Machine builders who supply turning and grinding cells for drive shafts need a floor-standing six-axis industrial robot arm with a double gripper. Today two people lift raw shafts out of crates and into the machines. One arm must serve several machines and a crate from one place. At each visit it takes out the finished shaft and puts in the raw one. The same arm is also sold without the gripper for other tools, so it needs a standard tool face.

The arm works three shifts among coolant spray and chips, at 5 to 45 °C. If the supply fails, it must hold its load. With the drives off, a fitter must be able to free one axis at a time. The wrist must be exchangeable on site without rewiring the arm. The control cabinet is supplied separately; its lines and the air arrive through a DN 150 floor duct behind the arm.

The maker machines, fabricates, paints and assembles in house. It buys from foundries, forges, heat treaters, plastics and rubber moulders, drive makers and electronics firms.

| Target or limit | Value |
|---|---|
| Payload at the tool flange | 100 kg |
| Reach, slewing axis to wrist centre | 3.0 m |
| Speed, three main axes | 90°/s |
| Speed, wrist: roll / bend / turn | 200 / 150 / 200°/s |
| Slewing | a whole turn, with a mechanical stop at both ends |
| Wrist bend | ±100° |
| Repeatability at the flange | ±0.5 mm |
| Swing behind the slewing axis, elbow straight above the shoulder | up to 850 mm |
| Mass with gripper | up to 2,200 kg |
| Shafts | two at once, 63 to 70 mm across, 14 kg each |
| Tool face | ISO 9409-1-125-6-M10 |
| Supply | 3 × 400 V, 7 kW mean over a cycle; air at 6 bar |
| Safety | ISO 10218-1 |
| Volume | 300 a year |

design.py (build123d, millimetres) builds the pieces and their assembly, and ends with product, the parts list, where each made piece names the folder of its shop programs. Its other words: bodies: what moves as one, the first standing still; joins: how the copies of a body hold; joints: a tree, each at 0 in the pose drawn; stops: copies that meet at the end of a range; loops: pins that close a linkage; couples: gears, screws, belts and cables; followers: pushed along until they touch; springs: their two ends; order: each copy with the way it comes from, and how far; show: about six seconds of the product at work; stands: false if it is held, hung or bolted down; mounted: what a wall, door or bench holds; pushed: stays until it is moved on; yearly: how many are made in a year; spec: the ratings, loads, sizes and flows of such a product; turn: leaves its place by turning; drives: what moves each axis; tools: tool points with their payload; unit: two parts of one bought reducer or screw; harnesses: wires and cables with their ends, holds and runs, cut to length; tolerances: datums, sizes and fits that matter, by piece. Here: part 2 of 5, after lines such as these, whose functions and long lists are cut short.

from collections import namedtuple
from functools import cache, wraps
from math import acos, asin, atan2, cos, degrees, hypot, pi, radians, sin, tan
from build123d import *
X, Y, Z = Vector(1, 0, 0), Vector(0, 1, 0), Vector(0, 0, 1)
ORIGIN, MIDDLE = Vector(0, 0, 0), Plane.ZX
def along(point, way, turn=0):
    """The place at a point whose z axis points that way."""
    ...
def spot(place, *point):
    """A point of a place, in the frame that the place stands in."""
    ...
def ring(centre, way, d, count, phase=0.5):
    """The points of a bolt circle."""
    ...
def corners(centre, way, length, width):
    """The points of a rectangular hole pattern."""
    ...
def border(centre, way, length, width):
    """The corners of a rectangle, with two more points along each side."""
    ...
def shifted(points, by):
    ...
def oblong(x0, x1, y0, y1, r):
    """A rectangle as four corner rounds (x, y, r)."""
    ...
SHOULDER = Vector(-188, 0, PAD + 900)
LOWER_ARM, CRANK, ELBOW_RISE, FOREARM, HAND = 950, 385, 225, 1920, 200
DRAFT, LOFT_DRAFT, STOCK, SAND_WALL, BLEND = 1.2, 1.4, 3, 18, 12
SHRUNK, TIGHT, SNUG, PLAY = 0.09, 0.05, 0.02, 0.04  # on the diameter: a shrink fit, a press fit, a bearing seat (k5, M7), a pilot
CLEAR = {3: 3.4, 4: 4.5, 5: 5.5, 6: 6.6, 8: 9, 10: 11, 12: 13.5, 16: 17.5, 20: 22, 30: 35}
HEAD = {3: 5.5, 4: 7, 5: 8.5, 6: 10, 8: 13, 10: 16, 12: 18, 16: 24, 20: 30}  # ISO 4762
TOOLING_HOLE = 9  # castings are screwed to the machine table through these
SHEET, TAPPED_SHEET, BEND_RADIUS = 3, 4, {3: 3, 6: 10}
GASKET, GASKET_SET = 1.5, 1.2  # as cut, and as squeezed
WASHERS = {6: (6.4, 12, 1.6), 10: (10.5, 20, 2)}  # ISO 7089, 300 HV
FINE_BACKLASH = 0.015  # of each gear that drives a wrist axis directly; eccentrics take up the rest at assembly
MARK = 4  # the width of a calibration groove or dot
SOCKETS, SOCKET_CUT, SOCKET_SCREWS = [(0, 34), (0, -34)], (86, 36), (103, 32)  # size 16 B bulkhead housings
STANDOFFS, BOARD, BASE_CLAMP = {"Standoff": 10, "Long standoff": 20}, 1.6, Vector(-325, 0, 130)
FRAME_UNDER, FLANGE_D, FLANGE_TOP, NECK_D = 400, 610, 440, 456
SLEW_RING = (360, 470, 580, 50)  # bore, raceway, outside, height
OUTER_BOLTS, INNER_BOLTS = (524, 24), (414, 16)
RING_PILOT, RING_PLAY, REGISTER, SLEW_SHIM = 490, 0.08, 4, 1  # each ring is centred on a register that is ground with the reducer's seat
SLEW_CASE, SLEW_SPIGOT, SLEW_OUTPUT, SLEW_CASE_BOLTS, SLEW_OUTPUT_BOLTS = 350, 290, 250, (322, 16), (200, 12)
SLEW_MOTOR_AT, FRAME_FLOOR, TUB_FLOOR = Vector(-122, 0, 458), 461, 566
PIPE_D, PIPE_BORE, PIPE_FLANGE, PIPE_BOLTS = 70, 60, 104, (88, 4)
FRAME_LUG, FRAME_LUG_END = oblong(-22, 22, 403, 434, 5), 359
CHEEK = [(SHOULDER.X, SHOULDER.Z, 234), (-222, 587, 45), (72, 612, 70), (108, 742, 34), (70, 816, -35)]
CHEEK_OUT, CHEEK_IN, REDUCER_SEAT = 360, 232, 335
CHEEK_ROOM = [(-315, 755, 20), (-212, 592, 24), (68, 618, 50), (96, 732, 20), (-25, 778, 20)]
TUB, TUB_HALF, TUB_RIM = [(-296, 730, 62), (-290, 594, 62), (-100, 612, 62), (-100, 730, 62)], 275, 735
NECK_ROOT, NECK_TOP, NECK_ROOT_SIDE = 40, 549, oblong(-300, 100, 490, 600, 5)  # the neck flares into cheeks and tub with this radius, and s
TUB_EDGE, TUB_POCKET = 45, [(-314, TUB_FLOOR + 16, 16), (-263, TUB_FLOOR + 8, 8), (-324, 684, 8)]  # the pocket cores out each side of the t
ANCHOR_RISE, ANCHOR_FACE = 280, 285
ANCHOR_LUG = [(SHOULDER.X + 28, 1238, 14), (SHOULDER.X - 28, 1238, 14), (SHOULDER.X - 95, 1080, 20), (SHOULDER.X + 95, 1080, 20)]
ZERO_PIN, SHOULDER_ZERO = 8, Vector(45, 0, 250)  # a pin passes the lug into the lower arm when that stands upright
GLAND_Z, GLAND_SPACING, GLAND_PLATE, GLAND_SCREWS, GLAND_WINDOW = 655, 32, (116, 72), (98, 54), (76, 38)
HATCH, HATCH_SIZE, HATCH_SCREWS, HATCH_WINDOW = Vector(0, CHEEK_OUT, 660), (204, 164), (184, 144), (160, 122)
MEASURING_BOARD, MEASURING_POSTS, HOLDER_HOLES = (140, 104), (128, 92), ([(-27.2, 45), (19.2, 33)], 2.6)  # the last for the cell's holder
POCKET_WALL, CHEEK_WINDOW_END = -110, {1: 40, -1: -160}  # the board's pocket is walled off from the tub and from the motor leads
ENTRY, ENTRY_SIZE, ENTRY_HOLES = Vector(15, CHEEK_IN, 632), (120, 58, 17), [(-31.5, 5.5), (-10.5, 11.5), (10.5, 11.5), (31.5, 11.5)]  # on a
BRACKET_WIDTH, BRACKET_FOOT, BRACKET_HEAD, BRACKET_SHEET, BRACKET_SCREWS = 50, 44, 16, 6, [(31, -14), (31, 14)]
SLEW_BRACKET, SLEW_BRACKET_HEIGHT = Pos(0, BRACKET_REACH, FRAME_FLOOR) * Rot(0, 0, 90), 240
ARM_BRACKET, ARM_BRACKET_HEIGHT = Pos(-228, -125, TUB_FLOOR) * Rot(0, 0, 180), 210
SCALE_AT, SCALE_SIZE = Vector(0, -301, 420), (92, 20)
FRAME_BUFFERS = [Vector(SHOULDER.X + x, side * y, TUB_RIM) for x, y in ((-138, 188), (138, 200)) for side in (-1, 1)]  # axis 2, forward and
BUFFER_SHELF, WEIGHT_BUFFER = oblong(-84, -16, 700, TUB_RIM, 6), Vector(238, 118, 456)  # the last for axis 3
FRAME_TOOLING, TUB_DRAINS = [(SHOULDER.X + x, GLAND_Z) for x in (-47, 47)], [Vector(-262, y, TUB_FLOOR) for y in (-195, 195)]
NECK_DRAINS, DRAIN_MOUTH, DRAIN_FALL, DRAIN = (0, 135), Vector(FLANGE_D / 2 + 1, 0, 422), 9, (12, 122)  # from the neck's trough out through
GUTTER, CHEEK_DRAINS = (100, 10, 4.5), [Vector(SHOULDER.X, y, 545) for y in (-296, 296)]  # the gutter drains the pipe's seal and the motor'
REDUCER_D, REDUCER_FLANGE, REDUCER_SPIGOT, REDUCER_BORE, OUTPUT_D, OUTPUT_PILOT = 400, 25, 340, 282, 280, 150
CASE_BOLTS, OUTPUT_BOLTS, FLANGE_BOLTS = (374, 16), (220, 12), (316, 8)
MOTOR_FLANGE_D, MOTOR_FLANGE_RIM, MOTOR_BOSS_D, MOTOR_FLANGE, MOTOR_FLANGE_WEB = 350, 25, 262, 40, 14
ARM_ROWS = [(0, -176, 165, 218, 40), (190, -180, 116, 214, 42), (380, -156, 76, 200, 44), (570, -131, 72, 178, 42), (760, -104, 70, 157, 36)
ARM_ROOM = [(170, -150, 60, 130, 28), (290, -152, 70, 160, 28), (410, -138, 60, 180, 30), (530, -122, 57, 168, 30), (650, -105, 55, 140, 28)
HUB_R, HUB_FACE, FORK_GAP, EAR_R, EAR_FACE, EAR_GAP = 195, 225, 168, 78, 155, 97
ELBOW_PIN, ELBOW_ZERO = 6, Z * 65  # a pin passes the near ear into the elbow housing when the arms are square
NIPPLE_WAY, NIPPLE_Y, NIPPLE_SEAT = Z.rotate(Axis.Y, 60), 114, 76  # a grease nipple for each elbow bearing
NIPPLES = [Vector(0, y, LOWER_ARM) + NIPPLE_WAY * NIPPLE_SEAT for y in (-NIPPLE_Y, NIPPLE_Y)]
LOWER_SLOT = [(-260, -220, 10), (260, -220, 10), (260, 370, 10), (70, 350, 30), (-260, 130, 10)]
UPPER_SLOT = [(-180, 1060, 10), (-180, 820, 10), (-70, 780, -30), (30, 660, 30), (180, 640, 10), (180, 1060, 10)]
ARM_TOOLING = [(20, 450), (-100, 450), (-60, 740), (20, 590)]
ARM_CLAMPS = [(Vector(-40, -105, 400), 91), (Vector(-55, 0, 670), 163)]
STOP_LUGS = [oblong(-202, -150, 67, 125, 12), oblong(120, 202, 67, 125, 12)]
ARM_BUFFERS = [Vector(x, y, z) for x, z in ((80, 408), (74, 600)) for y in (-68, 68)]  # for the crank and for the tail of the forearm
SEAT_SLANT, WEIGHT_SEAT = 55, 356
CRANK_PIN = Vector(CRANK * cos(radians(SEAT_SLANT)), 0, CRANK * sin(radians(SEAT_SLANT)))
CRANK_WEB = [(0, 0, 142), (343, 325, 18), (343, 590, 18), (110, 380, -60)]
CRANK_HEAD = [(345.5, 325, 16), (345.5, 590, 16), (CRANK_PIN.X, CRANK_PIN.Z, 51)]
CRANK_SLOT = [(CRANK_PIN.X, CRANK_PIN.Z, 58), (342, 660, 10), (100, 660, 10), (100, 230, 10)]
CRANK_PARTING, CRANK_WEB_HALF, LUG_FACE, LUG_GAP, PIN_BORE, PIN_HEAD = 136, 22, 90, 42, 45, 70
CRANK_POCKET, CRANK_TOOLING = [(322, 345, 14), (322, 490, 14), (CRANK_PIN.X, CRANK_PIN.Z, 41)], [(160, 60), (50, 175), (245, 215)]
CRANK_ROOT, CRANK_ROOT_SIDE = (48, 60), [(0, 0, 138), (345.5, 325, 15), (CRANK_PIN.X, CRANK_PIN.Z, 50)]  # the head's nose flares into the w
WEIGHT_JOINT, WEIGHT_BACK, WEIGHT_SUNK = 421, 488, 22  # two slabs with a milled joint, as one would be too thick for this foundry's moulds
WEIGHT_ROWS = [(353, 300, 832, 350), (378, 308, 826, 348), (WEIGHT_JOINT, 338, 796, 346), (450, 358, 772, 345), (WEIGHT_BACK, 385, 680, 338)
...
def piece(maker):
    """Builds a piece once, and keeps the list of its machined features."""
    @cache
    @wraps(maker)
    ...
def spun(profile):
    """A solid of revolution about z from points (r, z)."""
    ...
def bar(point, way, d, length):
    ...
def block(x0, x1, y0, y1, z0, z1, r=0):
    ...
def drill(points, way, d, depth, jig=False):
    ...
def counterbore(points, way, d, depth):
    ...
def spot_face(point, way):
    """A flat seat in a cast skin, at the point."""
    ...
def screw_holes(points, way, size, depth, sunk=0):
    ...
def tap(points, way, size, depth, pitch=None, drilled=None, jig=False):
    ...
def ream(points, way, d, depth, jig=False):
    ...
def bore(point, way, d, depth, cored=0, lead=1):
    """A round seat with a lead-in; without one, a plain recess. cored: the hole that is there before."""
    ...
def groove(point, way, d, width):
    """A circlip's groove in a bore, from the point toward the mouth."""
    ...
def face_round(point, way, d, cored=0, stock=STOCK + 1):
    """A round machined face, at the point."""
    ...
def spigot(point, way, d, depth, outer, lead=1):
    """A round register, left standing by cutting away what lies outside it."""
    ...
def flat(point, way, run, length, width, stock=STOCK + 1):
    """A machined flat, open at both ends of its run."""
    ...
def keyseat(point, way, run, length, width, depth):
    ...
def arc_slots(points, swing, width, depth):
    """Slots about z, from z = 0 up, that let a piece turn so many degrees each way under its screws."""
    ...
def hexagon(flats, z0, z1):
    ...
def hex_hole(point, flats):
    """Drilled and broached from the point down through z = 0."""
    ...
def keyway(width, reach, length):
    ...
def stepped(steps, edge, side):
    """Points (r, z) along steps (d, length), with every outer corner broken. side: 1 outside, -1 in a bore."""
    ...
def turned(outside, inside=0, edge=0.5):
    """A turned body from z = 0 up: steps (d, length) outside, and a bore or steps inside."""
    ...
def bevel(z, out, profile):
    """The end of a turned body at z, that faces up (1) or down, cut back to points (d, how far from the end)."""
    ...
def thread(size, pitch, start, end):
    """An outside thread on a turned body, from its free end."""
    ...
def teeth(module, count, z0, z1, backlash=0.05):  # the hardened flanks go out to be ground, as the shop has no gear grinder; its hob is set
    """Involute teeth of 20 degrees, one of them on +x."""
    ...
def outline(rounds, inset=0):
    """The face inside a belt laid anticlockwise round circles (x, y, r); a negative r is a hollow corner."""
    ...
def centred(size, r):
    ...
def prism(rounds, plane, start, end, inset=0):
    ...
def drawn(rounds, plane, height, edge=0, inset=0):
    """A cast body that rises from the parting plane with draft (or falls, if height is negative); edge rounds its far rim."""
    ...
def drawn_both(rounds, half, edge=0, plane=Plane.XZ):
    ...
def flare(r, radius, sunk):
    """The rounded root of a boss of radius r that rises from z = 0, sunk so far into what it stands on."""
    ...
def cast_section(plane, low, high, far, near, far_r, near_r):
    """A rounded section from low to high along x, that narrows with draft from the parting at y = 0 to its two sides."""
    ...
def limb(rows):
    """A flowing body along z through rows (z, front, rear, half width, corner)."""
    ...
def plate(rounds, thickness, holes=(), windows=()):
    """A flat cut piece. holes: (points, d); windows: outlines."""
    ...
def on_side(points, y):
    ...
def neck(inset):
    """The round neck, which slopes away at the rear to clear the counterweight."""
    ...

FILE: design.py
@cache
def frame_skin():
    rim, under = FLANGE_D / 2, FRAME_UNDER - STOCK
    with BuildPart() as skin:
        add(spun([(0, under - REGISTER), (183, under - REGISTER), (185, under), (238, under), (242, FRAME_UNDER + 1), (rim, FRAME_UNDER + 1), (rim, FLANGE_TOP - 5), (rim - 5, FLANGE_TOP), (240, FLANGE_TOP + 6), (220, FLANGE_TOP + 22), (0, FLANGE_TOP + 22)]))
        add(neck(0))
        fillet(skin.edges(Select.NEW), BLEND)
        add(drawn_both(CHEEK, CHEEK_OUT, 14))
        add(drawn_both(TUB, TUB_HALF, TUB_EDGE))
        add(drawn_both(ANCHOR_LUG, ANCHOR_FACE + STOCK, 6))
        fillet(skin.edges(Select.NEW), BLEND)
        add(along(Z * NECK_TOP, -Z) * flare(NECK_D / 2, NECK_ROOT, 14) & drawn_both(NECK_ROOT_SIDE, CHEEK_OUT))
        add(drawn(FRAME_LUG, Plane.XZ.offset(10 - rim), rim - 10 - FRAME_LUG_END, 3))
        pad = oblong(WEIGHT_BUFFER.X - 30, WEIGHT_BUFFER.X + 30, FLANGE_TOP - 20, WEIGHT_BUFFER.Z + 2, 4)
        add(drawn(pad, Plane.XZ, -WEIGHT_BUFFER.Y - 26))
    return skin.part


@cache
def frame_room():
    gap = [(-480, TUB_RIM + 10, 10), (-295, TUB_RIM - 5, -5), (-318, 680, 18), (-312, TUB_FLOOR + 20, 20), (250, TUB_FLOOR + 10, 10), (250, 1300, 10), (-480, 1300, 10)]
    with BuildPart() as room:
        add(prism(gap, Plane.XZ, -CHEEK_IN, CHEEK_IN))
        add(prism(TUB_POCKET, Plane.XZ, -TUB_HALF, TUB_HALF) & drawn_both([(x, z, r - SAND_WALL) for x, z, r in TUB], TUB_HALF - SAND_WALL, TUB_EDGE - SAND_WALL))
        add(neck(SAND_WALL))
        add(spun([(118, FRAME_FLOOR), (124, FLANGE_TOP), (204, FLANGE_TOP), (NECK_D / 2 - SAND_WALL, FRAME_FLOOR)]) - bar(SLEW_MOTOR_AT - Z * 30, Z, 214, 40))
        add(bar(Z * (FRAME_UNDER - 9), Z, SLEW_SPIGOT - 10, 38) + bar(SLEW_MOTOR_AT - Z * 51, Z, 54, 22))
        add(bar(FRAME_EARTH + Z * 2, -Z, 40, 12), mode=Mode.SUBTRACT)
        for side, rear in CHEEK_WINDOW_END.items():
            add(prism(CHEEK_ROOM, Plane.XZ, side * (CHEEK_IN + SAND_WALL), side * (CHEEK_OUT - SAND_WALL)) - bar(SHOULDER, -Y * side, REDUCER_D + 22, CHEEK_OUT))
            add(prism([(rear, 675, 30), (-228, 675, 30), (-200, 620, 30), (rear, 620, 30)], Plane.XZ, side * (CHEEK_IN - 5), side * (CHEEK_IN + 25)))
            add(prism(centred(GLAND_WINDOW, 14), Plane(along((SHOULDER.X, side * CHEEK_OUT, GLAND_Z), Y * side)), -25, 2))
            relief, seat, recess = REDUCER_SPIGOT / 2 + 4, REDUCER_SPIGOT / 2 - STOCK, REDUCER_D / 2 - 2
            profile = [(0, 220), (relief, 220), (relief, 248), (208, 248), (214, 254), (214, 291), (208, 297), (seat, 297), (seat, REDUCER_SEAT + STOCK), (recess, REDUCER_SEAT + STOCK), (recess, CHEEK_OUT + 2), (0, CHEEK_OUT + 2)]
            add(along(SHOULDER, Y * side) * spun(profile))
            add(prism(BUFFER_SHELF, Plane.XZ, side * (FORK_GAP + 4), side * (CHEEK_IN + SAND_WALL)), mode=Mode.SUBTRACT)
        add(prism(centred(HATCH_WINDOW, 12), Plane(along(HATCH, Y)), -25, 2))
        add(block(POCKET_WALL - 12, POCKET_WALL, CHEEK_IN + 10, CHEEK_OUT, TUB_FLOOR - 5, 735), mode=Mode.SUBTRACT)
        add(along(SHOULDER, Y) * tube_of(410, 452, CHEEK_IN + 10, CHEEK_OUT - 10) & block(POCKET_WALL - 6, 40, CHEEK_IN, CHEEK_OUT, 700, 820), mode=Mode.SUBTRACT)
        add(prism(centred(SOCKET_CUT, 6), Plane(along(ENTRY, Y)), -5, 25))
    return room.part


def motor_seat(point, way, motor, hole, depth, cored=0):
    """The register, the shaft's hole and the four threads for a motor."""
    bore(point, way, motor.spigot, 5, cored, 0.5)
    bore(point - way * 5, way, hole, depth - 5, cored, 0)
    tap(ring(point, way, motor.circle, 4), way, motor.screw, 2 * motor.screw + 2)


@piece
def make_frame():
    with BuildPart() as frame:
        add(frame_skin())
        add(frame_room(), mode=Mode.SUBTRACT)
        drill(TUB_DRAINS, Z, TOOLING_HOLE, 36, jig=True)
        drill(CHEEK_DRAINS, -Z, TOOLING_HOLE, 26, jig=True)
        for angle in NECK_DRAINS:
            drill([DRAIN_MOUTH.rotate(Axis.Z, angle)], X.rotate(Axis.Y, DRAIN_FALL).rotate(Axis.Z, angle), *DRAIN, jig=True)
        under = Z * (FRAME_UNDER - REGISTER)
        face_round(under, -Z, 376, SLEW_SPIGOT - 10)
        spigot(under, -Z, SLEW_RING[0] - RING_PLAY, REGISTER, 486, 0.5)
        bore(under, -Z, SLEW_SPIGOT, 14, SLEW_SPIGOT - 10)
        tap(ring(under, -Z, *SLEW_CASE_BOLTS) + ring(Z * FRAME_UNDER, -Z, *INNER_BOLTS), -Z, 12, 24)
        bore(SLEW_MOTOR_AT + Z * STOCK, Z, 174, STOCK, lead=0)
        for corner in corners(SLEW_MOTOR_AT + Z * STOCK, Z, 90, 90):
            bore(corner, Z, 66, STOCK, lead=0)
        motor_seat(SLEW_MOTOR_AT, Z, MOTORS["Slew"], 46, 32)
        bore(Z * FRAME_FLOOR, Z, SEALS["Pipe"][1], 14, lead=0.5)
        bore(Z * (FRAME_FLOOR - 14), Z, PIPE_D + 6, 22, lead=0)
        keyseat((0, -PIPE_D / 2 - GUTTER[0] / 2, FRAME_FLOOR), Z, Y, *GUTTER)
        tap([spot(place, x, y, 0) for place in (SLEW_BRACKET, ARM_BRACKET) for x, y in BRACKET_SCREWS], Z, 6, 13)
        for way in (Y, -Y):
            drill(on_side(FRAME_TOOLING, way.Y * CHEEK_OUT), way, TOOLING_HOLE, SAND_WALL + 1, jig=True)
            bore(SHOULDER + way * CHEEK_OUT, way, REDUCER_D + 2, REDUCER_FLANGE - STOCK, REDUCER_D - 4, 0)
            bore(SHOULDER + way * (REDUCER_SEAT + STOCK), way, REDUCER_D + 2, STOCK, REDUCER_SPIGOT - 2 * STOCK, 0)
            bore(SHOULDER + way * REDUCER_SEAT, way, REDUCER_SPIGOT, 39, REDUCER_SPIGOT - 2 * STOCK)
            tap(ring(SHOULDER + way * REDUCER_SEAT, way, *CASE_BOLTS), way, 12, 26)
            face_round(ANCHOR + way * ANCHOR_FACE, way, 56, stock=7)
            tap([ANCHOR + way * ANCHOR_FACE], way, 30, 58, 2, jig=True)
            tap(corners(Vector(SHOULDER.X, 0, GLAND_Z) + way * CHEEK_OUT, way, *GLAND_SCREWS), way, 6, 10)
        tap(border(HATCH, Y, *HATCH_SCREWS), Y, 6, 10)
        tap(corners(ENTRY + Y * SAND_WALL, Y, *SOCKET_SCREWS), Y, 5, SAND_WALL + 2, jig=True)
        face_round(FRAME_EARTH, Z, 44, stock=2)
        tap([FRAME_EARTH], Z, 6, 14)
        tap(FRAME_PLUGS, Z, 10, 12, 1, 36, jig=True)
        tap([*FRAME_BUFFERS, WEIGHT_BUFFER], Z, 10, 17, jig=True)
        flat(SCALE_AT, -Y, X, 120, 50, 5)
        tap(scale_screws(SCALE_AT, SCALE_SIZE), -Y, 4, 8)
        drill([SHOULDER + SHOULDER_ZERO - Y * (ANCHOR_FACE + STOCK)], -Y, ZERO_PIN, 58, jig=True)
    return frame.part


def scale_screws(centre, size, run=X):
    return [centre + run * s * (size[0] / 2 - 7) for s in (1, -1)]


def scale_ticks(size):
    """Each tick's x and length."""
    return [(x, size[1] * (0.9 if x == 0 else 0.5)) for x in range(-6, 7, 3)]


def zero_scale(size):
    with BuildPart() as mark:
        add(plate(centred(size, 2), 2, [(scale_screws(ORIGIN, size), CLEAR[4])]))
        for x, length in scale_ticks(size):
            add(block(x - 0.08, x + 0.08, -length / 2, length / 2, 1.7, 2), mode=Mode.SUBTRACT)
    return mark.part


@piece
def make_slew_scale():
    return zero_scale(SCALE_SIZE)


@piece
def make_roll_scale():
    return zero_scale(ROLL_SCALE_SIZE)


@piece
def make_gland_plate():
    with BuildPart() as cover:
        add(plate(centred(GLAND_PLATE, 8), TAPPED_SHEET, [(corners(ORIGIN, Z, *GLAND_SCREWS), 7)]))
        tap(ring(Z * TAPPED_SHEET, Z, GLAND_SPACING, 2, 0), Z, 20, TAPPED_SHEET + 3, 1.5, jig=True)
    return cover.part


@piece
def make_board_cover():
    return plate(centred(HATCH_SIZE, 12), SHEET, [(border(ORIGIN, Z, *HATCH_SCREWS), 7), (corners(ORIGIN, Z, *MEASURING_POSTS), CLEAR[3])])


@piece
def make_board_gasket():
    """With the cable entry on the inner side it seals the board's pocket."""
    return plate(centred(HATCH_SIZE, 12), GASKET, [(border(ORIGIN, Z, *HATCH_SCREWS), 7)], [centred(HATCH_WINDOW, 12)])


@piece
def make_measuring_board():
    return plate(centred(MEASURING_BOARD, 3), BOARD, [(corners(ORIGIN, Z, *MEASURING_POSTS), 3.2), HOLDER_HOLES])


def angle_section(foot, height, thickness):
    """An angle bent from sheet, its heel at the origin."""
    with BuildSketch() as section:
        Polygon((0, 0), (foot, 0), (foot, thickness), (thickness, thickness), (thickness, height), (0, height), align=None)
        fillet(section.vertices().sort_by_distance((thickness, thickness, 0))[0], BEND_RADIUS[thickness])
        fillet(section.vertices().sort_by_distance(ORIGIN)[0], BEND_RADIUS[thickness] + thickness)
    return section.sketch


def harness_bracket(height):
    with BuildPart() as bracket:
        extrude(Plane.XZ * angle_section(BRACKET_FOOT, height + BRACKET_HEAD, BRACKET_SHEET), BRACKET_WIDTH / 2, both=True)
        with Locations(*BRACKET_SCREWS):
            Hole(3.5)
        add(bar(Z * height, X, CLEAR[10], BRACKET_SHEET), mode=Mode.SUBTRACT)
    return bracket.part


@piece
def make_slew_bracket():
    return harness_bracket(SLEW_BRACKET_HEIGHT)


@piece
def make_shoulder_bracket():
    return harness_bracket(ARM_BRACKET_HEIGHT)


@cache
def motor_flange_skin():
    rim, boss, top = MOTOR_FLANGE_D / 2, MOTOR_BOSS_D / 2, MOTOR_FLANGE + STOCK
    return spun([(0, -8), (144, -8), (145, -STOCK), (rim, -STOCK), (rim - 1, MOTOR_FLANGE_RIM - 3), (rim - 4, MOTOR_FLANGE_RIM), (boss + 4, MOTOR_FLANGE_RIM), (boss, MOTOR_FLANGE_RIM + 4), (boss - 1, top), (0, top)])


@cache
def motor_flange_room():
    return spun([(0, -9), (89, -9), (66, MOTOR_FLANGE_WEB), (0, MOTOR_FLANGE_WEB)])


@piece
def make_motor_flange():
    with BuildPart() as flange:
        add(motor_flange_skin())
        add(motor_flange_room(), mode=Mode.SUBTRACT)
        flat(Z * -5, -Z, X, 300, 300)
        spigot(Z * -5, -Z, REDUCER_BORE - PLAY, 5, MOTOR_FLANGE_D + 4)
        flat(Z * MOTOR_FLANGE, Z, X, 270, 270)
        motor_seat(Z * MOTOR_FLANGE, Z, MOTORS["Arm"], 60, MOTOR_FLANGE + 5.5)
        screw_holes(ring(Z * MOTOR_FLANGE_RIM, Z, *FLANGE_BOLTS), Z, 12, MOTOR_FLANGE_RIM, 8)
        tap(FLANGE_PLUGS, Z, 10, 12, 1, MOTOR_FLANGE + 6, jig=True)
    return flange.part


@piece
def make_anchor_pin():
    with BuildPart() as pin:
        turned([(30, 42), (27, 4), (48, 15), (36, 4), (30 - PLAY / 2, 21.5)], edge=1)
        thread(30, 2, 0, 42)
        for way in (Y, -Y):
            flat(way * 20.5 + Z * 53.5, way, X, 40, 20, 5)
        tap([Z * 86.5], Z, 12, 24)
    return pin.part


# ==== Lower arm, crank, counterweight and rod
def boss(centre, r, half, edge):
    """A round boss across the parting."""
    with BuildPart() as round_boss:
        top = r - half * tan(radians(DRAFT))
        add(along(centre, Y, 90) * spun([(0, -half), (top, -half), (r, 0), (top, half), (0, half)]))
        fillet(round_boss.faces().filter_by(GeomType.PLANE).edges(), edge)
    return round_boss.part


@cache
def lower_arm_skin():
    with BuildPart() as skin:
        add(limb(ARM_ROWS))
        add(boss(ORIGIN, HUB_R, HUB_FACE + STOCK, 8))
        add(boss(Z * LOWER_ARM, EAR_R, EAR_FACE + STOCK, 6))
        add([drawn_both(lug, 210, 4) for lug in STOP_LUGS])
        add([drawn_both(oblong(50, p.X + 0.9, p.Z - 31, p.Z + 31, 4), 96) for p in ARM_BUFFERS[::2]])
    return skin.part


@cache
def lower_arm_room():
    with BuildPart() as room:
        add(limb(ARM_ROOM))
        add(prism(LOWER_SLOT, Plane.XZ, -FORK_GAP, FORK_GAP))
        add(prism(UPPER_SLOT, Plane.XZ, -EAR_GAP, EAR_GAP))
        add(bar(ORIGIN, -Y, OUTPUT_PILOT - 2 * STOCK, HUB_FACE + 5))
        add(bar(ORIGIN, Y, BEARINGS["Crank"][1] - 16, HUB_FACE + 5))
        add(bar((0, -EAR_FACE - 5, LOWER_ARM), Y, 70, 2 * EAR_FACE + 10))
        add(bar(ARM_EARTH, -Y, 26, 10), mode=Mode.SUBTRACT)
    return room.part


@piece
def make_lower_arm():
    with BuildPart() as arm:
        add(lower_arm_skin())
        add(lower_arm_room(), mode=Mode.SUBTRACT)
        _, outside, width = BEARINGS["Crank"]
        face_round(-Y * HUB_FACE, -Y, 2 * HUB_R + 4, OUTPUT_PILOT - 2 * STOCK)
        bore(-Y * HUB_FACE, -Y, OUTPUT_PILOT, 8, OUTPUT_PILOT - 2 * STOCK)
        tap(ring(-Y * HUB_FACE, -Y, *OUTPUT_BOLTS), -Y, 16, 30)
        face_round(Y * HUB_FACE, Y, 2 * HUB_R + 4, outside - 16)
        bore(Y * HUB_FACE, Y, outside, width + 1, outside - 16)  # H7: the outer ring floats, so that the two reducers don't preload each other
        for way in (Y, -Y):
            drill(on_side(ARM_TOOLING, way.Y * 195), way, TOOLING_HOLE, 100, jig=True)
            top = Z * LOWER_ARM
            face_round(top + way * EAR_FACE, way, 2 * EAR_R + 4, 70)
            bore(top + way * EAR_FACE, way, BEARINGS["Elbow"][1] - SNUG, EAR_FACE - ELBOW_BEARING_Y, 70)
            bore(top + way * ELBOW_BEARING_Y, way, 96, 3, 70, 0)
            bore(top + way * (ELBOW_BEARING_Y - 3), way, SEALS["Elbow inner"][1], 9, 70)
        for seat in (middle - Y * off for middle, off in ARM_CLAMPS):
            spot_face(seat, -Y)
            tap([seat], -Y, 10, 38, jig=True)
        tap(NIPPLES, NIPPLE_WAY, 6, 10, drilled=38, jig=True)
        tap([ARM_EARTH], Y, 6, 14, jig=True)
        tap(ARM_BUFFERS, X, 10, 26, jig=True)
        drill([SHOULDER_ZERO - Y * 212], -Y, ZERO_PIN, 20, jig=True)
        drill([Z * LOWER_ARM + ELBOW_ZERO - Y * EAR_FACE], -Y, ELBOW_PIN, EAR_FACE - EAR_GAP + 1, jig=True)
    return arm.part


@cache
def crank_skin():
    parting, face = Plane.XZ.offset(-CRANK_PARTING), HUB_FACE + STOCK
    with BuildPart() as skin:
        add(drawn_both(CRANK_WEB, CRANK_WEB_HALF, plane=parting))
        add(drawn(CRANK_HEAD, parting, CRANK_PARTING + LUG_FACE + STOCK, 6))
        add(along(CRANK_PIN + Y * (CRANK_PARTING - CRANK_WEB_HALF), -Y) * flare(*CRANK_ROOT, 2) & drawn(CRANK_ROOT_SIDE, parting, CRANK_PARTING))
        add(along(ORIGIN, Y) * spun([(0, CRANK_PARTING), (139, CRANK_PARTING), (137, face), (0, face)]))
    return skin.part


@cache
def crank_room():
    with BuildPart() as room:
        add(prism(CRANK_SLOT, Plane.XZ, -LUG_GAP, LUG_GAP))
        add(block(WEIGHT_SEAT - STOCK, WEIGHT_SEAT + 10, -SEAT_RELIEF, SEAT_RELIEF, 290, 620))
        add(prism(CRANK_POCKET, Plane.XZ, -LUG_FACE - STOCK, -170))
        add([bar(Y * 100, Y, OUTPUT_PILOT - 2 * STOCK, 130), bar(Y * 100, Y, 180, 112)])
    return room.part


def pin_seats(centre):
    """The two faces and bores that carry a pin of the parallel rod."""
    for way in (-Y, Y):
        face_round(centre + way * LUG_FACE, way, PIN_HEAD + 4)
        bore(centre + way * LUG_FACE, way, PIN_BORE, LUG_FACE - LUG_GAP + 2)

@piece
def make_crank():
    with BuildPart() as crank:
        add(crank_skin())
        add(crank_room(), mode=Mode.SUBTRACT)
        web_face, (journal, _, width) = CRANK_PARTING + CRANK_WEB_HALF, BEARINGS["Crank"]
        drill(on_side(CRANK_TOOLING, web_face), Y, TOOLING_HOLE, 2 * CRANK_WEB_HALF + 1, jig=True)
        face_round(Y * HUB_FACE, Y, 290, OUTPUT_PILOT - 2 * STOCK)
        spigot(Y * HUB_FACE, Y, journal + SNUG, width, 284)
        bore(Y * HUB_FACE, Y, OUTPUT_PILOT, 8, OUTPUT_PILOT - 2 * STOCK)
        tap(ring(Y * HUB_FACE, Y, *OUTPUT_BOLTS), Y, 16, 30)
        pin_seats(CRANK_PIN)
        for way, depth in ((Y, 99), (-Y, 34)):
            flat(Vector(WEIGHT_SEAT + 10, 0, 455) + way * (SEAT_RELIEF - 2), way, Z, 330, 20, depth)
        tap(WEIGHT_BOLTS, X, 20, 36, jig=True)
        ream(WEIGHT_DOWELS, X, WEIGHT_DOWEL[0] - SNUG, WEIGHT_DOWEL[1] / 2, jig=True)
    return crank.part


def weight_section(x, bottom, top, half):
    """The counterweight's top falls away to both sides, to keep the swing of the tail small."""
    fall = (top - 660) * 0.42
    rounds = [(half - 30, bottom + 30, 30), (half - 30, top - fall - 26, 30), (120, top - 120, 120), (-120, top - 120, 120), (30 - half, top - fall - 26, 30), (30 - half, bottom + 30, 30)]
    return Plane.YZ.offset(x) * outline(rounds)


def weight_slab(rows):
    with BuildPart() as slab:
        loft([weight_section(*row) for row in rows], ruled=True)
        add(drawn(oblong(-42, 42, 650, 900, 30), Plane.YZ.offset(WEIGHT_BACK + 1), -140), mode=Mode.SUBTRACT)  # the rod swings in here
    return slab.part


def joint_stock(row):
    """The section of a slab's sides where they run on from that row, past the joint."""
    return [at + (at - before) * STOCK / abs(WEIGHT_JOINT - row[0]) for at, before in zip(WEIGHT_ROWS[2], row)]


def weight_joint(way):
    _, bottom, top, half = WEIGHT_ROWS[2]
    flat((WEIGHT_JOINT, 0, (bottom + top) / 2), way, Y, 2 * half + 4, top - bottom + 10)


@cache
def counterweight_skin():
    return weight_slab([*WEIGHT_ROWS[:2], joint_stock(WEIGHT_ROWS[1])])


@cache
def outer_weight_skin():
    return weight_slab([joint_stock(WEIGHT_ROWS[3]), *WEIGHT_ROWS[3:]])


@piece
def make_counterweight():
    with BuildPart() as weight:
        add(counterweight_skin())
        flat((WEIGHT_SEAT, 35, 565), -X, Z, 560, 270)
        weight_joint(X)
        drill(shifted(WEIGHT_BOLTS, X * -STOCK), -X, CLEAR[20], 70, jig=True)
        drill(WEIGHT_DOWELS, -X, WEIGHT_DOWEL[0] + 0.5, WEIGHT_DOWEL[1] / 2 + 2, jig=True)
        tap(WEIGHT_TIES, X, 20, 75, jig=True)
    return weight.part


@piece
def make_outer_weight():
    bolts = [Vector(WEIGHT_BACK, p.Y, p.Z) for p in WEIGHT_BOLTS + WEIGHT_TIES]
    with BuildPart() as weight:
        add(outer_weight_skin())
        weight_joint(-X)
        drill(WEIGHT_TOOLING, X, TOOLING_HOLE, 72, jig=True)
        counterbore(bolts, X, HEAD[20] + 2, WEIGHT_SUNK)
        drill(bolts, X, CLEAR[20], 70, jig=True)
    return weight.part


def pivot_seat(point, way, depth):
    """The seat of a pivot bearing, which lies between its floor and a circlip."""
    _, outside, width = BEARINGS["Pivot"]
    bore(point, way, outside - SNUG, depth)  # with the journal's fit this takes 29 of the bearing's 45 to 60 microns
    groove(point - way * (depth - width), way, *PIVOT_GROOVE)


@cache
def parallel_rod_skin():
    with BuildPart() as skin:
        add(limb(ROD_ROWS))
        for z in (0, LOWER_ARM):
            add(boss(Z * z, ROD_EYE, ROD_HALF + STOCK, 4))
            fillet(skin.edges(Select.NEW), BLEND)
    return skin.part


@piece
def make_parallel_rod():
    _, outside, width = BEARINGS["Pivot"]
    with BuildPart() as rod:
        add(parallel_rod_skin())
        drill(ROD_TOOLING, Y, TOOLING_HOLE, 2 * ROD_HALF, jig=True)
        for eye in (ORIGIN, Z * LOWER_ARM):
            for way in (Y, -Y):
                flat(eye + way * ROD_HALF, way, X, 100, 100)
            pivot_seat(eye + Y * ROD_HALF, Y, ROD_HALF + width / 2)
            bore(eye - Y * ROD_HALF, -Y, outside - SNUG, THRUST_SPIGOT + 1)
            bore(eye - Y * (ROD_HALF - THRUST_SPIGOT - 1), -Y, outside - 8, ROD_HALF - THRUST_SPIGOT - width / 2, lead=0)
    return rod.part


@piece
def make_thrust_ring():
    """One is pressed into each side of an eye, and runs on the pin: the rod can roll 0.4 degrees, within what its bearings' seals allow."""
    with BuildPart() as thrust:
        turned([(BEARINGS["Pivot"][1] + TIGHT, THRUST_SPIGOT), (THRUST_D, THRUST_FLANGE)], PIVOT_SHOULDER + THRUST_PLAY)
    return thrust.part


@piece
def make_rod_pin():
    journal, _, width = BEARINGS["Pivot"]
    with BuildPart() as pin:
        turned([(PIN_HEAD, 10), (PIN_BORE + TIGHT, LUG_FACE - LUG_GAP), (PIVOT_SHOULDER, LUG_GAP - width / 2), (journal + SNUG, width), (journal - PLAY, 68)])
        tap([Z * (78 + LUG_FACE + width / 2)], Z, 12, 24)
    return pin.part


@piece
def make_pin_sleeve():
    journal, _, width = BEARINGS["Pivot"]
    with BuildPart() as sleeve:
        turned([(PIN_HEAD, 9.5), (PIN_BORE - PLAY, LUG_FACE - LUG_GAP + 0.5), (PIVOT_SHOULDER, LUG_GAP - width / 2)], [(0, 16), (journal, LUG_FACE - width / 2 - 6)])
        screw_holes([ORIGIN], -Z, 12, 16)
    return sleeve.part


# ==== Spring cylinders
CYLINDER_BORE = CYLINDER_D - 2 * CYLINDER_WALL


@piece
def make_cylinder_tube():
    with BuildPart() as tube:
        with BuildSketch():
            Circle(CYLINDER_D / 2)
            Circle(CYLINDER_BORE / 2, mode=Mode.SUBTRACT)
        extrude(amount=CYLINDER_END - CYLINDER_TOP - 2 * LID)
    return tube.part


@piece
def make_cylinder_ear():
    with BuildPart() as ear:
        add(plate(CYLINDER_EAR, EAR_THICK))
        pivot_seat(Z * EAR_THICK, Z, EAR_THICK - EAR_LIP)
        bore(Z * EAR_LIP, Z, BEARINGS["Pivot"][1] - 8, EAR_LIP + 1, lead=0)
    return ear.part


@piece
def make_cylinder_cap():
    with BuildPart() as cap:
        turned([(CYLINDER_D, LID), (CYLINDER_BORE - 0.5, 8)], [(0, 4), (GUIDE_D + 0.2, LID + 4)], 1)
    return cap.part


@piece
def make_cylinder_end():
    with BuildPart() as end:
        turned([(CYLINDER_D, LID), (CYLINDER_BORE - 0.5, 8), (104, 10)], GUIDE_RING, 1)
        drill([X * 40], -Z, 5, 30)  # vent
    return end.part


@piece
def make_guide_ring():
    with BuildPart() as guide:
        turned([(66, 4), (GUIDE_RING + TIGHT, 26)], PISTON_ROD)
    return guide.part


@piece
def make_guide_tube():
    with BuildPart() as tube:
        turned([(GUIDE_D, GUIDE_LENGTH - BUSH_LENGTH), (GUIDE_SEAT + TIGHT, BUSH_LENGTH)], 14)
    return tube.part


@piece
def make_guide_bush():
    with BuildPart() as bush:
        turned([(PISTON_ROD_BORE - 0.4, BUSH_LENGTH)], GUIDE_SEAT)
    return bush.part


@piece
def make_piston():
    with BuildPart() as piston:
        turned([(PISTON_D, PISTON), (104, 8)], PISTON_SEAT, 1)
    return piston.part


@piece
def make_piston_rod():
    with BuildPart() as rod:
        turned([(PISTON_SEAT - 0.1, PISTON + 8), (PISTON_ROD - 0.2, PISTON_ROD_LENGTH - PISTON - 8)], PISTON_ROD_BORE)
        tap([Z * PISTON_ROD_LENGTH], Z, 30, 70, 2)
    return rod.part


def spring(outside, wire, _):
    with BuildPart() as coil:
        Cylinder(outside / 2, SPRING_FITTED, align=UP)
        Cylinder(outside / 2 - wire, SPRING_FITTED, align=UP, mode=Mode.SUBTRACT)
    return coil.part


@piece
def make_outer_spring():
    return spring(*SPRINGS["outer"])


@piece
def make_inner_spring():
    return spring(*SPRINGS["inner"])


# ==== Elbow and axis 4
@cache
def elbow_housing_skin():
    with BuildPart() as skin:
        add(prism(GEAR_CASE, Plane.YZ, GEAR_FACE - 20, -170))
        add(drawn_both(oblong(GEAR_FACE - 8.5, -193, -300, 300, 20), 300) + drawn(MOTOR_PAD, Plane.XZ, 300), mode=Mode.INTERSECT)
        add(along(ORIGIN, X, 90) * spun(BARREL))
        add(drawn_both(KEEL, LUG_FACE + STOCK, 5))
        add(drawn_both(HAUNCH, HAUNCH_HALF, 22))
        add(drawn_both(SIDE_PAD, SIDE_PAD_HALF, 6))
    return skin.part


@cache
def elbow_housing_room():
    with BuildPart() as room:
        back = GEAR_FACE - 10
        add(along(ORIGIN, X, 90) * spun([(0, back), (141, back), (141, GEAR_FLOOR), (102, GEAR_FLOOR), (102, -165), (107, -155), (107, 40), (105, 50), (105, NOSE + 5), (0, NOSE + 5)]))
        add([bar((back, ROLL_IDLE.Y, ROLL_IDLE.Z), X, 192, 44), bar(ROLL_MOTOR_AT + X * 10, -X, 72, 82)])
        add(prism(KEEL_SLOT, Plane.XZ, -LUG_GAP, LUG_GAP))
        add([block(-190, -105, -78, 78, -170, -122, 16), block(-188, -138, 0, 106, -163, -125, 14)])
        add([bar(LEAD_HOLE - Y * 3, Y, LEAD_HOLE_D, HAUNCH_HALF + 3), block(-262, -150, -76, 62, -225, -156, 14), bar(TUNNEL - X * 10, X, TUNNEL_D, 125)])
        add(prism([(ROLL_MOTOR_AT.Y, ROLL_MOTOR_AT.Z, 48), (-115, 50, 38)], Plane.YZ, back, back + 44))
        for way in (Y, -Y):
            add(bar(ELBOW_AXIS + way * 28, way, 70, 20), mode=Mode.SUBTRACT)
    return room.part


@piece
def make_elbow_housing():
    with BuildPart() as housing:
        add(elbow_housing_skin())
        add(elbow_housing_room(), mode=Mode.SUBTRACT)
        for way in (Y, -Y):
            face_round(ELBOW_AXIS + way * LUG_FACE, way, 72)
            bore(ELBOW_AXIS + way * LUG_FACE, way, SHAFT_PILOT, PILOT_DEPTH)
            tap([ELBOW_AXIS + way * (LUG_FACE - PILOT_DEPTH)], way, SHAFT_THREAD[0], 49, SHAFT_THREAD[1], jig=True)
            tap(on_side(LOAD_HOLES, way.Y * SIDE_PAD_HALF), way, 8, 12, jig=True)  # for the user's equipment
        tap(FLANK_HOLES, Y, 8, 12, jig=True)  # for the user's hose clamps
        tap([BARREL_HOLE], (BARREL_HOLE - X * BARREL_HOLE.X).normalized(), 8, 10, jig=True)
        bore(DIMPLE, Y, DIMPLE_D, 2, lead=0)
        for d, depth in ((TOOLING_HOLE, 112), (17, 17)):
            drill(CASE_TOOLING, -X, d, depth, jig=True)
        pin_seats(TAIL_PIN)
        face_round(X * NOSE, X, 264, 210)
        bore(X * NOSE, X, BEARINGS["Tube front"][1] - SNUG, NOSE - FRONT_BEARING, 210)
        keyseat((NOSE, 121, 0), X, Y, 26, MARK, 1)  # the index of the roll scale
        drill([ELBOW_AXIS + ELBOW_ZERO + Y * (LUG_FACE + STOCK)], Y, ELBOW_PIN, 16, jig=True)
        flat(ROLL_MOTOR_AT + (0, -11, -48), X, Z, 310, 140, 10)
        bore(ROLL_MOTOR_AT, X, MOTORS["Roll"].spigot, 5, 72, 0)
        tap(ring(ROLL_MOTOR_AT, X, MOTORS["Roll"].circle, 4), X, 8, 12)
        flat((GEAR_FACE, -62, -5), -X, Y, 460, 340, 9)
        bore(X * GEAR_FLOOR, -X, BEARINGS["Tube rear"][1] - SNUG, BEARINGS["Tube rear"][2], 204)
        bore(ROLL_IDLE - X * 41, -X, 74, 41, lead=0)
        bore(LAY_SEAT, -X, LAY_BUSH, BEARINGS["Layshaft"][2] + LAY_FLOOR, lead=0.5)
        tap(COVER_BOLTS, -X, 6, 14)
        ream(COVER_DOWELS, -X, 6 - SNUG, 10)
        tap([Vector(KEEL_CLAMP.X, 0, -140)], -Z, 8, 16, jig=True)
    return housing.part


@piece
def make_elbow_shaft():
    (seat, _, width), (journal, _, eye) = BEARINGS["Elbow"], BEARINGS["Pivot"]
    land = ELBOW_BEARING_Y + width + ELBOW_RING - LUG_FACE - 2.75
    with BuildPart() as shaft:
        turned([(SHAFT_THREAD[0], 36), (31, 6), (SHAFT_PILOT - PLAY / 2, PILOT_DEPTH - 2), (seat + SNUG, land), (57, 4), (seat, 13), (52, CYLINDER_Y - eye / 2 - LUG_FACE - land - 25), (PIVOT_SHOULDER, 8), (journal + SNUG, eye - 0.5)], edge=1)
        thread(*SHAFT_THREAD, 0, 36)
        thread(seat, 2, land + 77, land + 64)
        for way in (Y, -Y):
            flat(way * 23 + Z * 235, way, X, 44, 20)
        tap([Z * (CYLINDER_Y + eye / 2 - 30.5)], Z, 12, 24)
    return shaft.part


@piece
def make_elbow_seal_ring():
    """The hard track of the outer lip seal, plunge ground to Ra 0.4. It slides on the bearing's seat, and the nut sets the bearing through it."""
    with BuildPart() as track:
        turned([(SEALS["Elbow outer"][0], ELBOW_RING)], BEARINGS["Elbow"][0] + SNUG + PLAY, 1)
    return track.part


def on_cover(point, z):
    """A point of the elbow housing, on the gear cover, whose z runs forward from its outer face."""
    return Vector(point.Y, point.Z, z)


@piece
def make_gear_cover():
    with BuildPart() as cover:
        add(plate(COVER_PLAN, GEAR_COVER))
        bore(on_cover(LAY_SEAT, GEAR_COVER), Z, LAY_BUSH, GEAR_COVER - 1, lead=0.5)
        bore(on_cover(LAY_SEAT, 0), -Z, *LAY_GLAND, lead=0)
        tap(ring(on_cover(LAY_SEAT, 0), Z, *LAY_SCREWS), -Z, 6, 11)
        bore(Z * GEAR_COVER, Z, SEALS["Sleeve"][1], 13)
        bore(Z * 7, Z, SEALS["Sleeve"][0] + 4, 7.5, lead=0)
        bore(on_cover(TUNNEL, GEAR_COVER), Z, TUNNEL_D, GEAR_COVER + 0.5, lead=0)
        ream([on_cover(p, GEAR_COVER) for p in COVER_DOWELS], Z, 6, 10.5)
        counterbore([on_cover(p, 0) for p in COVER_BOLTS], -Z, 11, 7)
        drill([on_cover(p, GEAR_COVER) for p in COVER_BOLTS], Z, CLEAR[6], 15)
        tap([on_cover(p, 0) for p in HOOD_BOLTS], -Z, 6, 13)
        tap([on_cover(HOOD_CLAMP, 0)], -Z, 10, 13, drilled=15)
        tap([on_cover(p, 0) for p in COVER_PLUGS], -Z, 10, 12, 1, GEAR_COVER + 1, jig=True)
    return cover.part


def hood(inset):
    rim = Plane.YZ.offset(HOOD_FACE + STOCK + bool(inset)) * outline(HOOD_RIM, inset * 1.4)
    with BuildPart() as body:
        loft([rim, *[Plane.YZ.offset(HOOD_END + back + inset * (1 - back / 30)) * outline(HOOD_TIP, inset + less) for back, less in HOOD_CROWN]], ruled=True)
    return body.part


def screw_flutes(length, inset=0):
    """The recesses in which the rear cover's screws are reached."""
    return [drawn([(p.Y, p.Z, 11), (1.3 * p.Y, 1.3 * p.Z + 24, 16)], Plane.YZ.offset(HOOD_END), length, inset=inset) for p in HOOD_BOLTS]


@cache
def rear_cover_skin():
    return hood(0) - screw_flutes(HOOD_FACE - HOOD_END - 15)


@cache
def rear_cover_room():
    with BuildPart() as room:
        add(hood(HOOD_WALL))
        add(screw_flutes(HOOD_FACE - HOOD_END + 10, -HOOD_WALL), mode=Mode.SUBTRACT)
        add(prism(HOOD_WINDOW, Plane.XZ, -100, -152))
    return room.part


@piece
def make_rear_cover():
    with BuildPart() as cover:
        add(rear_cover_skin())
        add(rear_cover_room(), mode=Mode.SUBTRACT)
        flat((HOOD_FACE, 0, -12), X, Y, 310, 334)
        flat((HOOD_FACE - LAY_FLANGE[1] - 1, LAY_SEAT.Y, LAY_SEAT.Z), X, Y, 30, LAY_FLANGE[0] + 4, LAY_FLANGE[1] + 1)  # over the eccentric flange
        drill(HOOD_BOLTS, X, 7, 18)
    return cover.part


@piece
def make_forearm_tube():
    (front, _, width), rear = BEARINGS["Tube front"], BEARINGS["Tube rear"][0]
    shoulder, length = FRONT_BEARING + width - TUBE_START, TUBE_END - TUBE_START
    on_tube = lambda p: Vector(p.Y, p.Z, p.X - TUBE_START)
    with BuildPart() as tube:
        turned([(165, 14), (161, 5), (ROLL_SEAT + SHRUNK, 32), (rear + SNUG, 24), (174, shoulder - 100), (front + SNUG, 25 + SEAL_RING), (TUBE_D, length - shoulder - SEAL_RING)], [(SLEEVE_SEAT, 20), (TUBE_BORE, length - 20)], 1)
        bevel(length, 1, WELD_BEVEL + TUBE_TAPER)
        thread(165, 2, 0, 14)
        keyseat(ROLL_KEY_AT + X * 6, X, Z, 28, 10, 6)  # DIN 6885, a small size for the thin wall
        seats = [on_tube(p) for p in VALVE_SCREWS if p.X < TUBE_END]
        counterbore(shifted(seats, X * 14), X, 18, 14)
        tap(seats, X, 6, 18)
        flat(on_tube(ROLL_SCALE_AT), X, Y, 70, ROLL_SCALE_SIZE[1] + 2, 5)
        tap([on_tube(p) for p in scale_screws(ROLL_SCALE_AT, ROLL_SCALE_SIZE, Z)], X, 4, 8)
    return tube.part


@piece
def make_seal_ring():
    """The hard track of the tube's lip seal, plunge ground to Ra 0.4 and shrunk on."""
    with BuildPart() as track:
        turned([(SEALS["Tube"][0], SEAL_RING)], BEARINGS["Tube front"][0] - TIGHT, 1)
    return track.part


@piece
def make_tube_neck():
    length = EXTENDER_START - TUBE_END
    with BuildPart() as tube:
        turned([(TUBE_NECK, length - 40), (JOINT_D, 40)], [(TUBE_BORE, length - 6), (JOINT_PILOT, 6)], 1)
        bevel(0, -1, WELD_BEVEL)
        tap(ring(Z * length, Z, *JOINT_BOLTS), Z, 10, 22, jig=True)
        ream(ring(Z * length, Z, JOINT_BOLTS[0], 1, 0), Z, 10 - SNUG, 41, jig=True)
        seats = [Vector(p.Y, p.Z, p.X - TUBE_END) for p in VALVE_SCREWS if p.X > TUBE_END]
        counterbore(shifted(seats, X * 8), X, 18, 8)
        tap(seats, X, 6, 18)
        clamp_seat = Vector(1 - TUBE_NECK / 2, 0, TUBE_CLAMP - TUBE_END)
        counterbore([clamp_seat - X], -X, 24, 1)
        tap([clamp_seat], -X, 10, 17, jig=True)
        bore(Vector(-TUBE_NECK / 2, 0, USER_HOLE - TUBE_END), -X, 40, 18, lead=0)  # the user's air and signals come out here
    return tube.part


@cache
def extender_skin():
    r, rim, f = EXTENDER_D / 2, JOINT_D / 2 + STOCK, JOINT_FLANGE + STOCK
    half = [(0, -8), (rim, -8), (rim, f), (JOINT_NECK / 2, f + 2), (r, f + 12)]
    return spun(half + [(r, EXTENDER - z) for r, z in half[::-1]])


@cache
def extender_room():
    return bar(Z * -10, Z, TUBE_BORE, EXTENDER + 20)


@piece
def make_extender():
    with BuildPart() as tube:
        with Locations((0, 0, -5)):
            add(spun([(0, 0), *stepped([*EXTENDER_END, (JOINT_NECK, EXTENDER - 2 * JOINT_FLANGE), *EXTENDER_END[::-1]], 1, 1), (0, EXTENDER + 10)]))
        add(extender_skin(), mode=Mode.INTERSECT)
        add(extender_room(), mode=Mode.SUBTRACT)
        for face, way in ((ORIGIN, -Z), (Z * EXTENDER, Z)):
            drill(ring(face, way, *JOINT_BOLTS), way, CLEAR[10], JOINT_FLANGE + 1)
            ream(ring(face, way, JOINT_BOLTS[0], 1, 0), way, 10, JOINT_FLANGE + 1)
        for x, angle, _ in HOSE_CLAMPS + LOOP_CLAMPS:
            way = X.rotate(Axis.Z, angle)
            tap([way * (EXTENDER_D / 2) + Z * (x - EXTENDER_START)], way, 8, 13, jig=True)
    return tube.part


@piece
def make_cable_sleeve():
    """The track of its lip seal is induction hardened, and plunge ground to Ra 0.4."""
    with BuildPart() as sleeve:
        turned([(SLEEVE_SEAT + SHRUNK, 20), (SEALS["Sleeve"][0], 43)], 88, 1.5)
    return sleeve.part


def tip_d(module, count):
    return module * (count + 2)


@piece
def make_roll_gear():
    with BuildPart() as gear:
        turned([(186, 3), (tip_d(ROLL_MODULES[0], ROLL_TEETH[0]), 30)], ROLL_SEAT)
        keyway(10, ROLL_KEY_AT.X + 8.3, 33)  # DIN 6885
        teeth(ROLL_MODULES[0], ROLL_TEETH[0], 3, 33, FINE_BACKLASH)
    return gear.part


@piece
def make_layshaft():
    """Its front end is the raceway of a roller bearing, ground to Ra 0.2, and passes the roll gear's teeth: the shaft goes in with its gear and rear bearing on it."""
    journal, _, width = BEARINGS["Layshaft"]
    race = (width + LAY_ROLLERS) / 2 + 0.1
    with BuildPart() as shaft:
        turned([(LAY_RACE - PLAY, race), (LAY_SHOULDER, 17 - race), (tip_d(ROLL_MODULES[0], ROLL_TEETH[1]), 33), (LAY_SHOULDER, 18), (30 + TIGHT, 21), (journal + SNUG / 2, width)], LAY_BORE)
        teeth(ROLL_MODULES[0], ROLL_TEETH[1], 17, 50, FINE_BACKLASH)
        keyseat((15.5, 0, 77), X, Z, 16, 8, 4.5)  # DIN 6885
    return shaft.part


def lay_seat(top):
    """The off-centre seat of a layshaft bearing. The hexagon is in line with it, so that the bar enters only where both throws agree."""
    _, outside, width = BEARINGS["Layshaft"]
    bore((LAY_THROW, 0, top), Z, outside, width, lead=0.5)
    bore((LAY_THROW, 0, top - width), Z, 42, 1, lead=0)
    hex_hole(Vector(LAY_THROW, 0, top - width - 1), LAY_HEX + HEX_PLAY)


@piece
def make_eccentric_bush():
    length = BEARINGS["Layshaft"][2] + LAY_FLOOR
    with BuildPart() as bush:
        turned([(LAY_BUSH - PLAY / 2, length)])
        lay_seat(length)
    return bush.part


@piece
def make_eccentric_flange():
    """With the gearbox shut, a pin spanner turns it, and the inner bush with it, until the mesh runs free without play; four screws then clamp it."""
    (rim, thick), reach = LAY_FLANGE, GEAR_COVER - 0.3
    with BuildPart() as flange:
        turned([(rim, thick), (LAY_BUSH - PLAY / 2, reach)])
        lay_seat(thick + reach)
        arc_slots([p.rotate(Axis.Z, -THROW_ANGLE) for p in ring(ORIGIN, Z, *LAY_SCREWS)], LAY_SWING, CLEAR[6], thick + 0.5)
        drill(ring(ORIGIN, -Z, 44, 2), -Z, 5, 5)
    return flange.part


@piece
def make_eccentric_bar():
    with BuildPart() as link:
        add(hexagon(LAY_HEX, 0, GEAR_FLOOR + BEARINGS["Layshaft"][2] + LAY_FLOOR - HOOD_FACE + LAY_FLANGE[1] - 0.3))
    return link.part


@piece
def make_lay_gear():
    with BuildPart() as gear:
        turned([(tip_d(ROLL_MODULES[1], ROLL_TEETH[2]), 18)], 30)
        keyway(8, 18.3, 18)  # DIN 6885
        teeth(ROLL_MODULES[1], ROLL_TEETH[2], 0, 18)
    return gear.part


@piece
def make_roll_pinion():
    with BuildPart() as pinion:
        turned([(PINION_HUB, 50), (17.5, 23), (tip_d(ROLL_MODULES[1], ROLL_TEETH[3]), 20)], [(MOTORS["Roll"].shaft - SNUG, 44.5), (0, 48.5)])
        teeth(ROLL_MODULES[1], ROLL_TEETH[3], 73, 93)
        ream([Vector(PINION_HUB / 2, 0, PINION_PIN)], X, 5, PINION_HUB + 1)  # the pinion goes on warm, and the motor's shaft is drilled and reamed through this hole
    return pinion.part


# ==== Wrist
def on_coil(y, hand, r, angle):
    """A point about axis 5, in the plane of one of the coiled leads."""
    return Vector(r, y, 0).rotate(Axis.Y, -hand * angle)


@cache
def wrist_housing_skin():
    sections = [cast_section(Plane((x, 0, 0), Z, -X), -WRIST_HALF, WRIST_HALF, *sides) for x, *sides in WRIST_ROWS]
    with BuildPart() as skin:
        loft(sections, ruled=True)
        revolve(sections[-1].split(Plane.XY), Axis.Y, 180)
        add(along(X * WRIST_BACK, X, 90) * spun([(0, -STOCK), (JOINT_D / 2, -STOCK), (JOINT_D / 2, 12), (JOINT_D / 2 + 6, 16), (JOINT_D / 2 + 6, 20), (90, 34), (0, 34)]))
        fillet(skin.edges(Select.NEW), BLEND)
    return skin.part


@cache
def wrist_housing_room():
    fork = [(FORK_ROOT, 0, WRIST_GAP), (120, 5 - WRIST_GAP, 5), (120, WRIST_GAP - 5, 5)]
    with BuildPart() as room:
        add([block(-285, -163, -58, PARTITION, -88, 88, 12), block(-285, -130, PARTITION + WRIST_WALL, 84, -88, 88, 15)])
        add(prism([(-88, 109, 14), (-195, 68, 14), (-112, 68, 14)], Plane.XY, -28, 28))
        add(prism(fork, Plane.XY, -110, 110, -WRIST_WALL), mode=Mode.SUBTRACT)
        add(prism(fork, Plane.XY, -110, 110))
        add(along(IDLER_SEAT, Y) * spun([(0, 0), (IDLER_BOSS / 2, 0), (IDLER_BOSS / 2, 65), (16, 99), (0, 99)]), mode=Mode.SUBTRACT)
        add(bar(HOSE_POST - WRIST_TOP * HOSE_POST_HEIGHT, -WRIST_TOP, *POST_BOSS), mode=Mode.SUBTRACT)
        add([prism(GEAR_ROOM, Plane.XZ, WRIST_FLOOR, WRIST_SIDE + STOCK + 1), prism(CABLE_ROOM, Plane.XZ, -WRIST_FLOOR, -WRIST_SIDE - STOCK - 1)])
        add([bar(Y * -110, Y, 100, 220), bar(BEVEL_AT + Y * 30, -Y, BEVEL_D - 2 * STOCK, 40), bar(BEVEL_AT - Y * STOCK, -Y, BEVEL_FLANGE - 4, 20)])
        add([block(-392, BEND_MOTOR_AT.X - STOCK, -86, 80, -82, 82, 30), block(-340, BEND_MOTOR_AT.X - STOCK, -120, 0, -84, 84, 12)])
        add(prism(MOTOR_WINDOW, Plane.XZ, -62, -102))
        add(bar(X * (WRIST_BACK - 5), X, JOINT_PILOT - 2 * STOCK, BEND_MOTOR_AT.X - WRIST_BACK + 5 - STOCK))
    return room.part

@piece
def make_wrist_housing():
    with BuildPart() as housing:
        add(wrist_housing_skin())
        add(wrist_housing_room(), mode=Mode.SUBTRACT)
        for way in (Y, -Y):
            flat(Vector(-115, 0, 0) + way * WRIST_SIDE, way, X, 450, 214)
            bore(way * WRIST_FLOOR, way, BEARINGS["Wrist"][1] - SNUG, WRIST_FLOOR - WRIST_BEARING_Y, 100)
            tap(on_side(WRIST_TOOLING, way.Y * WRIST_FLOOR), way, 10, 12, 1, 28, jig=True)
        tap(on_side(GEAR_LID_SCREWS, -WRIST_SIDE), -Y, 5, 11)
        tap(on_side(CABLE_LID_SCREWS, WRIST_SIDE), Y, 5, 11, drilled=19)
        flat((-272, MOTOR_LID_SEAT, 0), Y, Z, 170, 180)
        tap(on_side(MOTOR_LID_SCREWS, MOTOR_LID_SEAT), Y, 5, 9.5, drilled=11)
        bore((BEVEL_AT.X, -WRIST_FLOOR, 0), -Y, BEVEL_FLANGE + 2, WRIST_FLOOR + BEVEL_AT.Y, BEVEL_D - 2 * STOCK, 0)
        for ear in ring((BEVEL_AT.X, -WRIST_FLOOR, 0), -Y, *BEVEL_BOLTS):
            bore(ear, -Y, BEVEL_EAR + 4, WRIST_FLOOR + BEVEL_AT.Y, lead=0)
        bore(BEVEL_AT, -Y, BEVEL_D, 30, BEVEL_D - 2 * STOCK)
        drill([Vector(BEVEL_AT.X, -WRIST_FLOOR, z) for z in (66, -66)], -Y, 12, 44)  # the two gear rooms share their grease
        tap(ring(BEVEL_AT, -Y, *BEVEL_BOLTS), -Y, 8, 14)
        bore(IDLER_SEAT - Y * IDLER_SUNK, -Y, SLEEVE_COLLAR[0] + 2, IDLER_SUNK, lead=0)
        bore(IDLER_SEAT, -Y, IDLER_SLEEVE[0], IDLER_SLEEVE[1] + 1, lead=0.5)
        tap([IDLER_SEAT + Y * (IDLER_SLEEVE[1] + 1)], -Y, 10, 25, jig=True)
        back = X * WRIST_BACK
        face_round(back, -X, JOINT_D + 8, JOINT_PILOT - 2 * STOCK)
        bore(back, -X, JOINT_PILOT, 6, JOINT_PILOT - 2 * STOCK)
        tap(ring(back, -X, *JOINT_BOLTS), -X, 10, 21)
        ream(ring(back, -X, JOINT_BOLTS[0], 1, 0), -X, 10 - 2 * SNUG, 10)
        face_round(BEND_MOTOR_AT, -X, 152)
        motor_seat(BEND_MOTOR_AT, -X, MOTORS["Bend"], 50, 26)
        tap([on_coil(WRIST_FLOOR, hand, *COIL_START) for _, hand in LEAD_COILS], Y, 8, 12)
        drill([Vector(WRIST_HALF, -WRIST_GAP - 5, 0)], X, MARK, 4, jig=True)  # the zero of axis 5
        tap([HOSE_POST - WRIST_TOP * HOSE_POST_HEIGHT], WRIST_TOP, 10, 14.5, drilled=16, jig=True)
        seat = LOOP_POST + Y * LOOP_POST_HEIGHT
        spot_face(seat, -Y)
        tap([seat], -Y, 10, 22, jig=True)
        for way in (Z, -Z):
            tap([WRIST_PLUG + way * (WRIST_HALF - 2)], way, 10, 13, 1, 24, jig=True)
    return housing.part


@piece
def make_gear_lid():
    return plate(GEAR_LID, SHEET, [(GEAR_LID_SCREWS, CLEAR[5])])


@piece
def make_gear_lid_gasket():
    return plate(GEAR_LID, GASKET, [(GEAR_LID_SCREWS, CLEAR[5])], [GEAR_ROOM])


@piece
def make_cable_lid():
    return plate(CABLE_LID, SHEET, [(CABLE_LID_SCREWS, CLEAR[5])])


@piece
def make_cable_lid_gasket():
    return plate(CABLE_LID, GASKET, [(CABLE_LID_SCREWS, CLEAR[5])], [CABLE_ROOM])


@piece
def make_motor_lid():
    return plate(MOTOR_LID, SHEET, [(MOTOR_LID_SCREWS, CLEAR[5])])


@piece
def make_motor_lid_gasket():
    return plate(MOTOR_LID, GASKET, [(MOTOR_LID_SCREWS, CLEAR[5])], [MOTOR_WINDOW])


def gear_fixings(centre, way):
    """The places of the bend gear's six screws, and of its two dowels, which are reamed with the tilt housing."""
    points = ring(centre, way, *TRUNNION_BOLTS)
    return [p for k, p in enumerate(points) if k % 4], points[::4]


@piece
def make_bend_gear():
    journal, _, width = BEARINGS["Wrist"]
    seat, hub = WRIST_BEARING_Y + width - TILT_SEAT, BEND_GEAR_Y - TILT_SEAT
    bolts, dowels = gear_fixings(Z * (hub + BEND_WIDTH), Z)
    with BuildPart() as gear:
        turned([(journal - PLAY, seat - width - 2), (journal + SNUG, width + 2), (90, hub - seat), (tip_d(BEND_MODULE, BEND_TEETH[0]), BEND_WIDTH)])
        teeth(BEND_MODULE, BEND_TEETH[0], hub, hub + BEND_WIDTH, FINE_BACKLASH)
        screw_holes(bolts, Z, 10, hub + BEND_WIDTH - 0.5, GEAR_SUNK)
        counterbore(dowels, Z, HEAD[10] + 2, GEAR_SUNK)
        ream(shifted(dowels, Z * -GEAR_SUNK), Z, GEAR_DOWEL[0] - SNUG, hub + BEND_WIDTH - GEAR_SUNK + 0.5)
    return gear.part


@piece
def make_idler_gear():
    _, outside, width = BEARINGS["Idler"]
    with BuildPart() as gear:
        turned([(tip_d(BEND_MODULE, BEND_TEETH[1]), width + 3)], [(outside - TIGHT, width), (outside - 8, 3)])
        teeth(BEND_MODULE, BEND_TEETH[1], 0, width + 3, FINE_BACKLASH)
    return gear.part


@piece
def make_idler_pin():
    """A pin spanner turns it, and a hexagon key through its bore the sleeve, until both meshes run without play; the screw then goes in and clamps both collars."""
    (journal, _, width), (shank, depth) = BEARINGS["Idler"], IDLER_SHANK
    steps = [(shank + 4 * IDLER_THROW, depth), IDLER_COLLAR, (journal + SNUG / 2, width), IDLER_GROOVE, (journal - PLAY, 4.15)]
    top = Vector(IDLER_THROW, 0, sum(length for _, length in steps))
    with BuildPart() as pin:
        turned(steps, edge=0.3)
        spigot(X * IDLER_THROW, -Z, shank - PLAY / 2, depth, IDLER_COLLAR[0], 0.5)
        drill([top], Z, 14.5, top.Z + 1)
        counterbore([top], Z, WASHERS[10][1] + 2, top.Z - IDLER_GRIP)
        drill([top + Y * y for y in (15, -15)], Z, 4, 6)
    return pin.part


@piece
def make_idler_sleeve():
    (outside, length), (shank, depth) = IDLER_SLEEVE, IDLER_SHANK
    top = Vector(SLEEVE_THROW, 0, length + SLEEVE_COLLAR[1])
    with BuildPart() as sleeve:
        turned([(outside - PLAY / 2, length), SLEEVE_COLLAR], [(0, top.Z - depth - 1), (shank - 3, depth + 1)])
        bore(top, Z, shank, depth + 1, shank - 4, 0.5)
        hex_hole(top - Z * (depth + 1), SLEEVE_HEX + 0.1)
    return sleeve.part
